Hello,

We sell kitchenware and want a swing-top storage jar for dry food: pasta, rice, flour, coffee. Cooks lose loose lids and let packets go stale, so the lid must stay on the jar and shut airtight. It is not for canning, pressure or liquids. We expect to sell 200,000 a year.

The contents must be visible, and the jar must not take up smells or turn cloudy with scouring. It should hold at least 1.7 litres to the brim, with a mouth at least 85 mm clear for a scoop. Closed, with everything that sticks out, it has to fit a shelf space 140 mm wide, 160 mm deep and 235 mm high. People will stack two, so one must sit on another without sliding off. Empty, it should weigh no more than 1.5 kg.

One hand should work the latch, with no more than 20 N of finger force to close it. It must hold itself shut. In a hurry people slap a latch home, so allow for 45 N at its end when it is shut; that must not leave it bent. With the lid fully open the empty jar has to stay standing, and the lid must stay clear of the mouth by itself.

It will live in a damp kitchen and go through a dishwasher at up to 70 °C. Whatever makes the seal must come off by hand for washing and go back without tools. All materials must be suitable for contact with food.

Please send us your proposal.

The designer's answer:

**What the jar has to do**

The brief pulls in two directions. The container must be clear, inert and scour-proof, which points to glass. The closure must be airtight, and moulded glass varies by several tenths of a millimetre. Clear plastic would save most of the 1.5 kg, but it scratches and holds smells, so I take soda-lime glass and let the closure absorb the scatter.

**A body that fills the shelf**

I compare a round body with a rounded square one, both 120 mm wide with 4 mm walls. Inside, the round one has 98 cm² of floor and the square one 112 cm². Over 130 mm of straight side, plus shoulder and neck, the round jar holds about 1.7 L, with nothing in hand. The square one holds 1.46 + 0.26 + 0.18 = 1.9 L. A taller or wider round jar would also fit the shelf, but the one makes a less steady stack and the other takes more shelf width for the same volume. I choose the square, 120 mm across flats, 136 mm across corners and 190 mm high, with slightly bulged sides.

The mouth stays round, so that the seal is a plain ring. Its bore is 94 mm. The foot is 98 mm across flats and stands in a 102 mm recess in the lid of the jar below. The recess is 4 mm deep and the foot 5 mm high, so the foot lands on the recess floor before the heel can touch the rim.

**Holding metal to glass**

Hinge and latch need anchors on the neck. Holes or cast-in pins would tie the mechanism to the scatter of the glass and weaken it. Instead I mould a groove, 106 mm at its root, under a 113 mm flange, and draw a wire ring into it. One length of 2.4 mm stainless wire forms the ring, the two hinge pins at the rear and two curls for the lever's pin at the front. A small link of 1.5 mm wire ties the rear legs and keeps the ring 0.2 mm tighter on diameter than its seat.

The lid has a similar groove, with a second wire sprung into it. This wire ends in two eyes at the rear and forms a tongue at the front. The eyes sit 0.3 mm inside the neck wire's legs, so they cannot spread and release the lid. A glass lug between the tongue's legs keeps the square crown in line.

**Where the spring is**

The seal is a 3 mm silicone ring, pressed by the lid's flat shoulder onto a narrow R1 bead round the mouth. Latched, it is squeezed by 0.4 mm, or 13%. If the gasket were the only spring, a latch 0.7 mm too long would lose all of that at the front. So the wires must be the spring. The ledge of the lid's groove falls away at the front, which lets the ring there bend with the tongue. I estimate 27 N/mm over a draw of 2.3 mm, about 60 N in the latch. An error of 0.7 mm then changes the pull by 19 N instead of opening the seal. The hinge carries about 55 N, so 115 N presses on 302 mm of bead, or 0.38 N/mm.

**A latch that locks by geometry**

The lever turns on a pin in front of the neck. A wire loop pivots in the lever 13 mm from that pin and hooks over the tongue. When the lever is down, the loop's line of pull passes 1.8 mm on the jar side of the pin. Its 60 N therefore turns the lever further shut, with 60 × 1.8 = 108 N·mm, until the lever's cheeks stop on the round neck. That is 13° past dead centre.

The lever is 52 mm long. If the full 60 N acted at the whole 13 mm arm, closing would take 60 × 13 / 52 = 15 N. The pull builds only near dead centre, where the arm is short, so I expect about 4 N.

I consider a bent-wire lever. Under the 45 N slap, its two 2.4 mm legs would reach beyond the stop by 38 mm: 45 × 38 / 2 / 1.36 mm³ gives about 630 MPa, with little in hand. A channel of 1 mm strip sees 45 × 20.2 / 2.58 mm³ = 350 MPa at its narrowest section, beside the bend reliefs, and gives the thumb a pad 24 mm wide. I take the channel.

**Making it at 200,000 a year**

Body and lid are bought from a glassworks. The body is pressed and blown in split moulds, which asks for large radii, even walls and a recessed base. The lid is pressed, so its hollow tapers by 5° and has no undercut; the groove and the gasket's bead lie in the split mould.

The gasket is cut from cured 30 Shore A food-grade sheet with a steel-rule die, so it has one thickness. The four wire pieces come off a CNC wire bender, and so does a second catch loop, 0.7 mm shorter, for jars that leak. The neck wire's curls are left open so that the wire can feed past its own leg. The lever runs in a progressive die, from quarter-hard strip with bend radii of at least one thickness. The pin is cold headed, with a hollow end to roll over. All metal is 304 stainless, for the dishwasher.

**Putting it together**

The lever goes over the neck wire's curls, and the pin is pushed through and rolled over, away from any glass. The catch loop is sprung into the lever. Then the neck wire is spread over the flange into its groove. The lid gets its wire, tongue first, and then its gasket. The neck wire's rear legs are let into the lid wire's eyes. Last, the link slides over both legs as an open hairpin and is crimped while they are drawn together. A spare gasket goes inside, and each latched jar is leak-tested. One that leaks gets the shorter loop and is tested again.

**Check against the brief**

- Capacity: met, 1.9 L. Mouth: met, 94 mm.
- Closed size: met. It is about 125 mm wide over the gasket's tab, 145 mm deep from lever to hinge eyes and 210 mm high.
- Mass: met, about 1.3 kg. The body has some 390 cm³ of glass and the lid 117 cm³, at 2.5 g/cm³, plus fittings.
- Stacking: met; the foot has 1 to 2 mm of room in the recess.
- Closing force: met. The loop pulls hard only once its arm is down to about 7.5 mm, so even the tightest latch, at 98 N, takes less than 98 × 7.5 / 44 = 17 N at the middle of the thumb pad; the 4 N is to be confirmed. One-handed hooking is to be tried on samples.
- Stays shut: met, by geometry.
- Standing open: met. The lid swings 225° and its crown rests on the body. Its 0.32 kg then hangs 103 mm behind the axis and moves the jar's centre of mass back by 25 mm, inside the foot's 49 mm.
- Slap of 45 N: to be tested. The lever's strip holds, with 350 MPa against a yield of about 515 MPa, but the lever pries on its stop and pulls the pin outward with about 127 N more, which the neck wire must spring back from. I have yet to work out its bending there; if it would stay bent, it must be thicker.
- Clear, scour-proof, free of smells: met by the glass, but not surely by the silicone ring, which may hold some smell. I pack a spare in each jar, at the cost of a second ring. Would you accept a ring that is changed when it smells?
- Washing, food contact: met by the choice of materials, which all stand 70 °C; a tab strips the gasket by hand, and it goes back without tools, stretched by 6% over its 88.5 mm bead.
- Airtight: not met by the sizes alone, so every jar is tested. Nominal squeeze is sound, but with every size at its worst limit the front of the gasket can lose it, and testing samples would not catch every such jar. The shorter loop brings a latch that is 0.7 mm too long back to its 60 N. On a jar of nominal size it pulls 60 + 19 = 79 N, and on one whose latch is already 0.7 mm too short, 98 N. The lid wire's stress at that pull must be worked out before the shorter loop is released. Any jar that still leaks is scrapped. That costs a test station and a second length of loop, and only the first run will show how many jars need the shorter loop or are lost. The model shows neither that loop nor the spare ring.

Three more weak spots stay open. The hinge's preload makes the unlatched lid stand about 7° ajar. The open lid needs some 95 mm behind the body, and 143 mm as it swings over. Can you live with these two? And the lifted lever stops only 2.9 mm above its pin: 45 N forced against that stop becomes about 800 N, which would bend the wire curls. The lever must get a stop further from its pin before tools are made.

design.py (build123d, millimetres) builds the pieces and their assembly, and ends with product, the parts list, where each made piece names the folder of its shop programs. Its other words: bodies: what moves as one, the first standing still; joins: how the copies of a body hold; joints: a tree, each at 0 in the pose drawn; holds_by: the pair that keeps a setting, or hand, or load; flexible: thin and springy; stops: copies that meet at the end of a range; order: each copy with the way it comes from, and how far; show: about six seconds of the product at work; set: formed after fitting; bends: pressed aside as the other moves; yearly: how many are made in a year; spec: the ratings, loads, sizes and flows of such a product; turn: leaves its place by turning.

FILE: design.py
from math import acos, asin, atan, atan2, cos, degrees, hypot, pi, radians, sin, sqrt, tan

from build123d import *


# Body
FLATS, CORNERS = 120, 136
SIDE_SWEEP = 8  # half the angle through which a bulged side turns
BORE_D, LIP_D, FLANGE_D, FLANGE_R = 94, 106, 113, 1
SEAL_R = 1  # the narrow bead round the bore that sinks into the gasket
NECK_D, NECK_WIRE_DROP = 106, 14  # the neck wire's groove
GROOVE_R, GROOVE_DRAFT, LEDGE_R = 1.25, 5, 1.5  # root, flanks and lips of the grooves in body and lid
HEIGHT, WALL, BASE, HEEL_R = 190, 4, 7, 8
LIP_H, BORE_DROP, NECK_DROP = 2.5, 17, 25  # down from the rim; the neck is round to below the lever's stop
FLARE_H, SHOULDER_H = 8, 26  # below the neck, the flats swell out first and the corners later
FOOT_IN, FOOT_H, PUSH_UP_D, PUSH_UP = 11, 5, 86, 2  # the foot stands on the floor of another jar's lid

# Lid, from the gasket's seat
CROWN_FLATS, CROWN_CORNERS, LID_H, CROWN_R, EDGE_R = 115, 129, 17, 5, 2
SEAT_D, GROOVE_D, LID_WIRE_UP = 112, 105, 6.2
SAG_Y, SAG_SLOPE = -46, 8  # toward the front the groove's ledge falls away, so that the ring there is the latch's spring
KEY_W, KEY_OUT = 13, 55.2  # a lug in the groove, between the tongue's legs, keeps the crown square to the latch
BEAD_D, BEAD_R, COLLAR_H = 88.5, 0.5, 7
HOLLOW_D, HOLLOW_TOP, HOLLOW_TAPER = 79, 7, 5
COLLAR_D = 86  # behind the bead
STACK_RIM, STACK_DEPTH = 6.5, FOOT_H - 1  # the recess for another jar's foot

# Gasket
GASKET_D, GASKET_T = 112, 3
TAB_OUT, TAB_R, TAB_SWEEP = 8, 4.5, 60
GASKET_BORE = 83.5  # stretches onto the collar
SQUEEZE = 0.4  # when latched

# Wires
WIRE, LINK_WIRE = 2.4, 1.5
BEND_R = 2.7  # of the centre line
LEAD = 5  # from the end of a ring's arc to the corner of its leg
PLAY = 0.4  # in the pivots, on the diameter
GRIP = 0.2  # the link draws the neck wire's ring so much closer than its groove
NECK_RING_R, LID_RING_R = (NECK_D + WIRE - GRIP) / 2, (GROOVE_D + WIRE) / 2
SEAT_Z = HEIGHT + GASKET_T - SQUEEZE
NECK_WIRE_Z = HEIGHT - NECK_WIRE_DROP

# Hinge
HINGE_Y, HINGE_Z = 67, HEIGHT - 4.5
EYE_X, EYE_R, EYE_WRAP = 11.5, WIRE + PLAY / 2, 285
LEG_X, TIP_X, KNEE_Y = EYE_X + BEND_R, 6, 60.5
LINK_Y, LINK_R = 58, (WIRE + LINK_WIRE) / 2
ROOT_Y, ROOT_RISE = 58.5, 0.4  # the slight bend in the lid wire's legs that carries their preload
LINK_TAIL, LINK_GAP = 3, 0.5  # its short end is crimped round one leg, and meets the long one underneath
LID_OPEN = 225  # the crown rests on the body
AJAR = 7  # unlatched, the lid lies on the rear of its gasket, within the loop's reach

# Latch
PIN_D, PIN_HOLE, HEAD_D, HEAD_H, HEAD_GAP = 3, 3.2, 4.5, 0.9, 0.5
TENON_D, TENON_HOLE, TENON_BORE, RIM_D, RIM_H = 2.4, 2.5, 1.6, 3.8, 0.5  # the pin's shouldered, hollow tail
CURL_R, CURL_X, CURL_SKEW, CURL_WRAP = (PIN_D + PLAY + WIRE) / 2, 6.5, 27, 196  # the neck wire's two eyes round the pin
PIN_Y, PIN_Z = -62.5, NECK_WIRE_Z + CURL_R
TONGUE_X = 8
DIP_Y, CROOK_Y, TONGUE_DIP, HOOK_OUT, HOOK_UP = -56.5, -63.3, 2.5, 3.7, 1.9  # the tongue's hollow and its upturned tip

# Lever, from the pin: y toward the jar, z up
STRIP, STRIP_R, LEVER_W = 1, 1, 21
WEB_Y, PAD_Y, PAD_W, PAD_R = -6.5, -11.5, 24, 6
PIVOT_Y, PIVOT_Z = 3.4, -12.5  # the catch loop's holes, 13 degrees past dead centre
WEB_TOP, CHEEK_END, STEP_Z, LEVER_L = -1.5, -31, -35.5, 52
STEP_ANGLE, STEP_R, RELIEF, RELIEF_R = 75, 1.5, 1.5, 1
STOP_Y = -PIN_Y - sqrt((FLANGE_D / 2) ** 2 - (LEVER_W / 2 - STRIP) ** 2)
# A cheek's corners as y, z and radius; its flat stops on the round neck, however the wires are turned
CHEEK = [(-3.5, WEB_TOP, 0.8), (-3.5, 3.5, 3), (3, 3.5, 3), (STOP_Y, -9, 6), (STOP_Y, -15.3, 3), (-1, -20, 6), (-3, CHEEK_END, 1)]
LEVER_UP, LEVER_OPEN = 152, 167  # the loop passes over the tongue; the web meets the neck

# Catch loop
LOOP_X, LOOP_TIP_X, LOOP_R = 14, 5.8, 3.2  # its legs spring 3.6 apart to let the second tip into the lever, and come right back
LOOP_L = 31.7  # 1.1 short of the tongue's hollow: the pivots' play and the give of the neck wire
LOOP_REST = degrees(asin((PIVOT_Y - PAD_Y + WIRE / 2) / LOOP_L))  # it lies on the lever's pad
LOOP_SWING = 158  # with the lid open, its legs then meet the flange

# Preload: the degrees by which a bend is made further (+) or less far (-) than it sits
LID_RING_FREE = 5  # the ring grips the lid
KNEE_FREE, ROOT_FREE, DIP_FREE = -10, 10, -13  # latched, the hinge then pulls with about 55 N and the loop with 60 N
# The wires are drawn as they sit when latched; unlatched, each hinge leg and the tongue relax by about 1.5 mm


def squircle(flats, corners):
    """A square with bulged sides and round corners; a circle if both sizes are the same."""
    c, s = cos(radians(SIDE_SWEEP)), sin(radians(SIDE_SWEEP))
    step = (corners - flats) / 2 / (sqrt(2) * s - 1 + c - s)
    corner_r = flats / 2 - step * (1 - c + s)
    x, y = step * s + corner_r * c, (step + corner_r) * s
    side = Edge.make_three_point_arc((x, -y), (flats / 2, 0), (x, y))
    corner = Edge.make_three_point_arc((x, y), (corners / sqrt(8), corners / sqrt(8)), (y, x))
    return Face(Wire([arc.rotate(Axis.Z, turn) for turn in range(0, 360, 90) for arc in (side, corner)]))


def blend(depth, height):
    """Rises smoothly from 0 to 1 over a height."""
    return (1 - cos(pi * min(depth / height, 1))) / 2


def groove(root_d, lip_d, z):
    """A wire's groove from its lower to its upper lip, as a V whose apex is then rounded to the root."""
    apex = root_d / 2 + GROOVE_R - GROOVE_R / sin(radians(GROOVE_DRAFT))
    half = (lip_d / 2 - apex) * tan(radians(GROOVE_DRAFT))
    return (lip_d / 2, z - half), (apex, z), (lip_d / 2, z + half)


def vessel(wall, floor):
    """Heel, sides and shoulder of the body, `wall` inside its outer face."""
    top = HEIGHT - NECK_DROP
    with BuildPart() as solid:
        extrude(Pos(Z=floor) * squircle(FLATS - 2 * wall, CORNERS - 2 * wall), top - SHOULDER_H - floor, dir=(0, 0, 1))
        fillet(solid.edges().group_by(Axis.Z)[0], HEEL_R - wall)
        rows = [(depth, FLANGE_D - 2 * wall + (FLATS - FLANGE_D) * blend(depth, FLARE_H)) for depth in range(SHOULDER_H, -1, -2)]
        loft([Pos(Z=top - depth) * squircle(flats, flats + (CORNERS - FLATS) * blend(depth, SHOULDER_H)) for depth, flats in rows])
    return solid.part


def make_body():
    outside, room = vessel(0, FOOT_H), vessel(WALL, BASE + PUSH_UP)
    bore, flange = BORE_D / 2, FLANGE_D / 2
    with BuildPart() as body:
        extrude(squircle(FLATS - 2 * FOOT_IN, CORNERS - 2 * FOOT_IN), FOOT_H, dir=(0, 0, 1))
        fillet(body.edges().group_by(Axis.Z)[0], FLANGE_R)
        add(outside)
        add(room, mode=Mode.SUBTRACT)
        with BuildSketch(Plane.XZ.shift_origin((0, 0, HEIGHT))):  # neck, groove, flange and sealing bead
            with BuildLine():
                Line((flange - WALL, -NECK_DROP), (flange, -NECK_DROP))
                FilletPolyline((flange, -NECK_DROP), *groove(NECK_D, FLANGE_D, -NECK_WIRE_DROP), (flange, -LIP_H), (LIP_D / 2, -LIP_H),
                               radius=(LEDGE_R, GROOVE_R, LEDGE_R, FLANGE_R))
                FilletPolyline((LIP_D / 2, -LIP_H), (LIP_D / 2, -SEAL_R), (bore + 2 * SEAL_R, -SEAL_R), radius=FLANGE_R)
                ThreePointArc((bore + 2 * SEAL_R, -SEAL_R), (bore + SEAL_R, 0), (bore, -SEAL_R))
                FilletPolyline((bore, -SEAL_R), (bore, -BORE_DROP), (flange - WALL, -NECK_DROP), radius=HEEL_R)
            make_face()
        revolve(axis=Axis.Z)
        Cone(PUSH_UP_D / 2, PUSH_UP_D / 2 - 3 * PUSH_UP, PUSH_UP, align=(Align.CENTER, Align.CENTER, Align.MIN), mode=Mode.SUBTRACT)
    return body.part


def make_lid():
    ledge, apex, _ = groove(GROOVE_D, SEAT_D, LID_WIRE_UP)
    eave = groove(GROOVE_D, SEAT_D - EDGE_R, LID_WIRE_UP)[-1]
    crown_z, bead_z = eave[1], -GASKET_T - PLAY
    with BuildPart() as lid:
        extrude(Pos(Z=crown_z) * squircle(CROWN_FLATS, CROWN_CORNERS), LID_H - crown_z, dir=(0, 0, 1))
        fillet(lid.edges().group_by(Axis.Z)[-1], CROWN_R)
        fillet(lid.edges().group_by(Axis.Z)[0], EDGE_R)
        extrude(Pos(Z=LID_H) * squircle(CROWN_FLATS - 2 * STACK_RIM, CROWN_CORNERS - 2 * STACK_RIM), STACK_DEPTH, dir=(0, 0, -1), mode=Mode.SUBTRACT)
        fillet(lid.edges().filter_by_position(Axis.Z, LID_H - STACK_DEPTH, LID_H - STACK_DEPTH), STACK_DEPTH / 2)
        fillet(lid.faces().sort_by(Axis.Z)[-1].inner_wires()[0].edges(), FLANGE_R)
        with BuildSketch(Plane.XZ):  # wire groove, gasket seat, collar and bead
            with BuildLine():
                Polyline((0, -COLLAR_H), (0, crown_z), eave)
                FilletPolyline(eave, apex, ledge, (SEAT_D / 2, 0), (COLLAR_D / 2, 0), radius=(GROOVE_R, LEDGE_R, FLANGE_R))
                Line((COLLAR_D / 2, 0), (COLLAR_D / 2, bead_z))
                FilletPolyline((COLLAR_D / 2, bead_z), (BEAD_D / 2, bead_z), (BEAD_D / 2, -COLLAR_H), (0, -COLLAR_H), radius=(BEAD_R, EDGE_R))
            make_face()
        revolve(axis=Axis.Z)
        sag = Pos(0, SAG_Y, LID_WIRE_UP) * Rot(X=SAG_SLOPE) * Pos(0, -SAG_Y, -LID_WIRE_UP)
        sweep_angle, root, lip = degrees(acos(-SAG_Y / (SEAT_D / 2))), GROOVE_D / 2 + PLAY / 2, SEAT_D / 2 + PLAY / 2
        with BuildSketch(Plane(sag * Rot(Z=-90 - sweep_angle) * Plane.XZ.location)):  # the falling ledge
            with BuildLine():
                FilletPolyline((root, LID_WIRE_UP), (root, LID_WIRE_UP - WIRE / 2), (lip, ledge[1]), (lip + FLANGE_R, 0), radius=(FLANGE_R, LEDGE_R))
                Polyline((lip + FLANGE_R, 0), (lip + FLANGE_R, LID_WIRE_UP), (root, LID_WIRE_UP))
            make_face()
        revolve(axis=Axis.Z.located(sag), revolution_arc=2 * sweep_angle, mode=Mode.SUBTRACT)
        with BuildSketch(Plane.XY.offset(FLANGE_R)):  # the lug
            RectangleRounded(KEY_W, KEY_OUT, LEDGE_R, align=(Align.CENTER, Align.MAX))
        extrude(amount=crown_z)
        top_r = HOLLOW_D / 2 - (COLLAR_H + HOLLOW_TOP) * tan(radians(HOLLOW_TAPER))
        with BuildSketch(Plane.XZ):  # the hollow
            with BuildLine():
                FilletPolyline((BEAD_D / 2, -COLLAR_H), (HOLLOW_D / 2, -COLLAR_H), (top_r, HOLLOW_TOP), (0, HOLLOW_TOP), radius=EDGE_R)
                Polyline((0, HOLLOW_TOP), (0, -2 * COLLAR_H), (BEAD_D / 2, -COLLAR_H))
            make_face()
        revolve(axis=Axis.Z, mode=Mode.SUBTRACT)
    return lid.part


def make_gasket():
    with BuildPart() as gasket:
        with BuildSketch() as outline:
            Circle(GASKET_D / 2)
            with BuildLine():
                nose = CenterArc((GASKET_D / 2 + TAB_OUT - TAB_R, 0), TAB_R, -TAB_SWEEP, 2 * TAB_SWEEP)
                Polyline(nose @ 1, nose @ 1 + (nose % 1) * TAB_OUT, nose @ 0 - (nose % 0) * TAB_OUT, nose @ 0)
            make_face()
            fillet([v for v in outline.vertices() if 0 < v.X < GASKET_D / 2], TAB_R)
            Circle(GASKET_BORE / 2, mode=Mode.SUBTRACT)
        extrude(amount=GASKET_T)
    return gasket.part


def ring_exit(radius, x, side):
    """Where a leg at x leaves a ring, at the rear (1) or front (-1): the arc's end, and the corner on its tangent."""
    angle = asin(x / hypot(radius, LEAD)) + atan(LEAD / radius)
    end = Vector(sin(angle), side * cos(angle)) * radius
    return end, end + Vector(-cos(angle), side * sin(angle)) * LEAD


def bent(path, d):
    """Round wire along a centre line."""
    with BuildPart() as wire:
        with BuildSketch(Plane(path @ 0, z_dir=path % 0)):
            Circle(d / 2)
        sweep(path=path)
    return wire.part


def neck_wire_path():
    skew, back = radians(CURL_SKEW), radians(CURL_WRAP - 180)
    under_pin = Vector(CURL_X, PIN_Y - CURL_R * (1 - cos(skew)))
    rear = ring_exit(NECK_RING_R, LEG_X, 1)
    front = ring_exit(NECK_RING_R, CURL_X + (under_pin.Y + NECK_RING_R) * tan(skew), -1)
    rise = HINGE_Z - NECK_WIRE_Z
    with BuildLine() as path:
        FilletPolyline((TIP_X, HINGE_Y, rise), (LEG_X, HINGE_Y, rise), (LEG_X, KNEE_Y), *rear[::-1], radius=BEND_R)
        ThreePointArc(rear[0], (NECK_RING_R, 0), front[0])
        leg = FilletPolyline(*front, under_pin, radius=BEND_R)
        over_pin = under_pin - (leg % 1) * CURL_R * sin(back) + (0, 0, CURL_R * (1 + cos(back)))
        curl = TangentArc(under_pin, over_pin, tangent=leg % 1)
        mirror(about=Plane.YZ)
        TangentArc(over_pin, (-over_pin.X, over_pin.Y, over_pin.Z), tangent=curl % 1)  # the arch, which dips behind the pin and shuts it in
    return path.wire()


def make_neck_wire():
    return bent(neck_wire_path(), WIRE)


def lid_wire_path():
    rear, front = ring_exit(LID_RING_R, EYE_X, 1), ring_exit(LID_RING_R, TONGUE_X, -1)
    eye = Plane((EYE_X, HINGE_Y, HINGE_Z - SEAT_Z - LID_WIRE_UP), x_dir=(0, -1, 0), z_dir=(1, 0, 0))
    with BuildLine() as path:
        curl = Edge.make_circle(EYE_R, eye, 0, EYE_WRAP)
        add(curl)
        FilletPolyline(*rear, (EYE_X, ROOT_Y), (EYE_X, HINGE_Y - EYE_R, ROOT_RISE), curl @ 0, radius=BEND_R)
        ThreePointArc(rear[0], (LID_RING_R, 0), front[0])
        hook = (CROOK_Y - HOOK_OUT, HOOK_UP - TONGUE_DIP)
        FilletPolyline(*front, (TONGUE_X, DIP_Y), (TONGUE_X, CROOK_Y, -TONGUE_DIP), (TONGUE_X, *hook), (0, *hook), radius=BEND_R)
        mirror(about=Plane.YZ)
    return path.wire()


def make_lid_wire():
    return bent(lid_wire_path(), WIRE)


def link_path():
    with BuildLine() as path:
        Line((LEG_X - LINK_TAIL - LINK_GAP, 0, -LINK_R), (-LEG_X, 0, -LINK_R))
        TangentArc((-LEG_X, 0, -LINK_R), (-LEG_X, 0, LINK_R), tangent=(-1, 0, 0))
        Line((-LEG_X, 0, LINK_R), (LEG_X, 0, LINK_R))
        TangentArc((LEG_X, 0, LINK_R), (LEG_X, 0, -LINK_R), tangent=(1, 0, 0))
        Line((LEG_X, 0, -LINK_R), (LEG_X - LINK_TAIL, 0, -LINK_R))
    return path.wire()


def make_link():
    return bent(link_path(), LINK_WIRE)


def catch_loop_path():
    with BuildLine() as path:
        FilletPolyline((LOOP_TIP_X, 0, 0), (LOOP_X, 0, 0), (LOOP_X, 0, -LOOP_L), (0, 0, -LOOP_L), radius=LOOP_R)
        mirror(about=Plane.YZ)
    return path.wire()


def make_catch_loop():
    return bent(catch_loop_path(), WIRE)


def make_lever():
    outer_r = STRIP + STRIP_R
    flat_w, pad_z = LEVER_W - 2 * outer_r, STEP_Z - (WEB_Y - PAD_Y) / tan(radians(STEP_ANGLE))
    with BuildPart() as lever:
        with BuildSketch(Plane.YZ):  # web, step and thumb pad
            with BuildLine():
                middle = [(WEB_Y, WEB_TOP), (WEB_Y, STEP_Z), (PAD_Y, pad_z), (PAD_Y, -LEVER_L)]
                FilletPolyline(*[(y + STRIP / 2, z) for y, z in middle], radius=STEP_R + STRIP / 2)
            trace(line_width=STRIP)
        extrude(amount=PAD_W / 2, both=True)
        fillet(lever.edges().filter_by(Axis.Y).group_by(Axis.Z)[0], PAD_R)
        with BuildSketch(Plane.XZ):  # room for the bends, with their reliefs
            with Locations(*[(side * PAD_W / 2, 0) for side in (1, -1)]):
                Rectangle(PAD_W - flat_w, -2 * CHEEK_END)
            with Locations(*[(side * PAD_W / 2, CHEEK_END - RELIEF / 2) for side in (1, -1)]):
                SlotCenterToCenter(PAD_W - flat_w, RELIEF)
        extrude(amount=-PAD_Y, mode=Mode.SUBTRACT)
        under_relief = lever.edges().filter_by(Axis.Y).filter_by_position(Axis.Z, CHEEK_END - RELIEF, CHEEK_END - RELIEF).sort_by(Axis.X)
        fillet([under_relief[0], under_relief[-1]], RELIEF_R)
        with BuildSketch(Plane.XY.offset(CHEEK_END)):  # the two bends
            with Locations((flat_w / 2, WEB_Y + outer_r)):
                Circle(outer_r)
                Circle(STRIP_R, mode=Mode.SUBTRACT)
                Rectangle(outer_r, outer_r, align=(Align.MIN, Align.MAX), mode=Mode.INTERSECT)
            mirror(about=Plane.YZ)
        extrude(amount=WEB_TOP - CHEEK_END)
        with BuildSketch(*[Plane.YZ.offset(side * (LEVER_W - STRIP) / 2) for side in (1, -1)]):  # cheeks
            with BuildLine():
                ends = (WEB_Y + outer_r, WEB_TOP), (WEB_Y + outer_r, CHEEK_END)
                FilletPolyline(ends[0], *[p[:2] for p in CHEEK], ends[1], radius=[p[2] for p in CHEEK])
                Line(*ends)
            make_face()
            Circle(TENON_HOLE / 2, mode=Mode.SUBTRACT)
            with Locations((PIVOT_Y, PIVOT_Z)):
                Circle((WIRE + PLAY) / 2, mode=Mode.SUBTRACT)
        extrude(amount=STRIP / 2, both=True)
        with BuildSketch(Plane.YZ):  # the pin's shank passes through one cheek only
            Circle(PIN_HOLE / 2)
        extrude(amount=LEVER_W, mode=Mode.SUBTRACT)
    return lever.part


def make_pin():
    """A shouldered, semi-tubular rivet, from the outer face of the cheek on which its rim is rolled."""
    up = (Align.CENTER, Align.CENTER, Align.MIN)
    with BuildPart() as pin:
        Cylinder(TENON_D / 2, STRIP, align=up)
        for z, d, h in (-RIM_H, RIM_D, RIM_H), (STRIP, PIN_D, LEVER_W + HEAD_GAP - STRIP), (LEVER_W + HEAD_GAP, HEAD_D, HEAD_H):
            with Locations((0, 0, z)):
                Cylinder(d / 2, h, align=up)
        with Locations((0, 0, -RIM_H)):
            Cylinder(TENON_BORE / 2, 2 * RIM_H, align=up, mode=Mode.SUBTRACT)
        fillet(pin.edges().group_by(Axis.Z)[-1], HEAD_H / 2)
        fillet(pin.edges().group_by(Axis.Z)[0], 0.8 * RIM_H)
    return pin.part


def hooked(lever):
    """The lever's angle, the lid's to which the loop then draws it, and the loop's at which its bar stands over the tongue's hollow."""
    hinge = Vector(0, HINGE_Y, HINGE_Z)
    hollow = Vector(0, CROOK_Y, SEAT_Z + LID_WIRE_UP - TONGUE_DIP + BEND_R)
    pivot = Vector(0, PIN_Y, PIN_Z) + Vector(0, PIVOT_Y, PIVOT_Z).rotate(Axis.X, -lever)
    lift = min(max(degrees((LOOP_L - (hollow - pivot).length) / (HINGE_Y - CROOK_Y)), 0), AJAR)
    loop = hinge + (hollow - hinge).rotate(Axis.X, -lift) - pivot
    return {"lever": lever, "lid": round(LID_OPEN - lift, 1), "loop": round(180 + degrees(atan2(loop.Y, loop.Z)) - lever - LOOP_REST, 1)}


lid_at = Pos(0, HINGE_Y, HINGE_Z) * Rot(X=-LID_OPEN) * Pos(0, -HINGE_Y, SEAT_Z - HINGE_Z)
lever_at = Pos(0, PIN_Y, PIN_Z)

if __name__ == "__main__":
    assembly = Compound(children=[
        Location() * make_body(),  # Body-1
        Pos(Z=NECK_WIRE_Z) * make_neck_wire(),  # Neck wire-1
        Pos(0, LINK_Y, NECK_WIRE_Z) * make_link(),  # Link-1
        lid_at * make_lid(),  # Lid-1
        lid_at * Pos(Z=-GASKET_T) * make_gasket(),  # Gasket-1
        lid_at * Pos(Z=LID_WIRE_UP) * make_lid_wire(),  # Lid wire-1
        lever_at * make_lever(),  # Lever-1
        lever_at * Pos(X=-LEVER_W / 2) * Rot(Y=90) * make_pin(),  # Pin-1
        lever_at * Pos(0, PIVOT_Y, PIVOT_Z) * Rot(X=-LOOP_REST) * make_catch_loop(),  # Catch loop-1
    ])

under_lid = [0, -sin(radians(LID_OPEN)), -cos(radians(LID_OPEN))]
groove_front = list((lid_at * Pos(0, -LID_RING_R, LID_WIRE_UP)).position)
STAINLESS = {"material": "stainless steel 304", "finish": "stainless steel"}  # half-hard wire, drawn heading wire and quarter-hard strip
product = {
    "name": "Swing-top glass storage jar",
    "yearly": 200000,
    "pieces": {
        "Body": {"bought": "glass jar 1.9 L, 120 square, wire-closure neck", "material": "glass", "finish": "clear"},
        "Lid": {"bought": "pressed glass lid for wire closure", "material": "glass", "finish": "clear"},
        "Gasket": {"folder": "gasket", "material": "silicone", "finish": "#66686c rubber"},  # food grade, 30 Shore A
        "Neck wire": {"folder": "neck_wire", **STAINLESS, "flexible": True},
        "Lid wire": {"folder": "lid_wire", **STAINLESS, "flexible": True},
        "Link": {"folder": "link", **STAINLESS, "set": True},
        "Catch loop": {"folder": "catch_loop", **STAINLESS},
        "Lever": {"folder": "lever", **STAINLESS},
        "Pin": {"folder": "pin", **STAINLESS, "set": True},
    },
    "bodies": {"jar": ["Body-1", "Neck wire-1", "Link-1"], "lid": ["Lid-1", "Gasket-1", "Lid wire-1"], "lever": ["Lever-1", "Pin-1"], "loop": ["Catch loop-1"]},
    "joins": [
        ["Neck wire-1", "Body-1", "clamp"],  # the link draws its ring tight in the neck's groove
        ["Link-1", "Neck wire-1", "crimp"],
        ["Lid wire-1", "Lid-1", "snap"],  # an open ring sprung into the groove
        ["Gasket-1", "Lid-1", "snap"],  # stretched over the bead
        ["Pin-1", "Lever-1", "stake"],
    ],

    "joints": [
        # The unlatched lid stands ajar on the hinge's preload, and the lever alone draws it shut
        {"name": "lid", "type": "hinge", "on": "jar", "moves": "lid", "at": [0, HINGE_Y, HINGE_Z], "axis": [1, 0, 0], "range": [0, LID_OPEN], "holds_by": "hand"},
        # Unhooked, lever and loop fall back; hooked, the loop's pull holds the lever on its stop past dead centre
        {"name": "lever", "type": "hinge", "on": "jar", "moves": "lever", "at": [0, PIN_Y, PIN_Z], "axis": [-1, 0, 0], "range": [0, LEVER_OPEN], "holds_by": "hand"},
        {"name": "loop", "type": "hinge", "on": "lever", "moves": "loop", "at": [0, PIN_Y + PIVOT_Y, PIN_Z + PIVOT_Z], "axis": [-1, 0, 0], "range": [0, LOOP_SWING], "holds_by": "hand"},
    ],

    "stops": [
        {"joint": "lid", "at": 0, "between": ["Lid-1", "Body-1"]},
        {"joint": "lid", "at": LID_OPEN, "between": ["Gasket-1", "Body-1"]},
        {"joint": "lever", "at": 0, "between": ["Lever-1", "Body-1"]},
        {"joint": "lever", "at": LEVER_OPEN, "between": ["Lever-1", "Body-1"]},
        {"joint": "loop", "at": 0, "between": ["Catch loop-1", "Lever-1"]},
    ],
    "order": [
        {"group": "clasp", "steps": [
            {"put": ["Neck wire-1"]},
            {"put": ["Lever-1"], "from": [0, -1, 0], "travel": 30},
            {"put": ["Pin-1"], "from": [1, 0, 0], "travel": 30},
            {"put": ["Catch loop-1"], "from": [0, -1, 0], "travel": 30}]},  # one tip is pushed right in, and the other is sprung over its cheek
        {"group": "top", "steps": [
            {"put": ["Lid-1"]},
            {"put": ["Lid wire-1"], "turn": {"at": groove_front, "axis": [1, 0, 0], "angle": -30}, "from": under_lid, "travel": 25},
            {"put": ["Gasket-1"], "from": under_lid, "travel": 25}]},
        {"put": ["Body-1"]},
        {"put": ["@clasp"], "path": [[0, -1, 0], [0, 0, 70]]},  # the open ring spreads over the flange
        {"put": ["@top"], "from": [0, 1, 0], "travel": 30},  # the neck wire's legs are spread, and let back into the eyes from the sides
        {"put": ["Link-1"], "from": [-1, 0, 0], "travel": 45},  # slid over both legs as a hairpin, and crimped while they are drawn together
    ],
    "bends": [["Lid wire-1", "Catch loop-1"]],
    "show": [
        {"move": {"lid": LID_OPEN - AJAR}, "seconds": 1.3},
        {"move": {"lever": LEVER_UP}, "seconds": 0.6},
        *[{"move": hooked(lever), "seconds": 0.2, "steady": True} for lever in (LEVER_UP, 115, 90, 65, 45, 20, 0)],
        {"move": hooked(0), "seconds": 0.6},
        *[{"move": hooked(lever), "seconds": 0.1, "steady": True} for lever in (20, 45, 65, 90, 115, LEVER_UP)],
        {"move": {"loop": 0}, "seconds": 0.2},
        {"move": {"lever": 0}, "seconds": 0.5},
        {"move": {"lid": 0}, "seconds": 1.1},
    ],
    "spec": {"size": [None, None, HEIGHT], "grams": 1320, "loads": [{"joint": "lever", "newtons": 45}]},
}
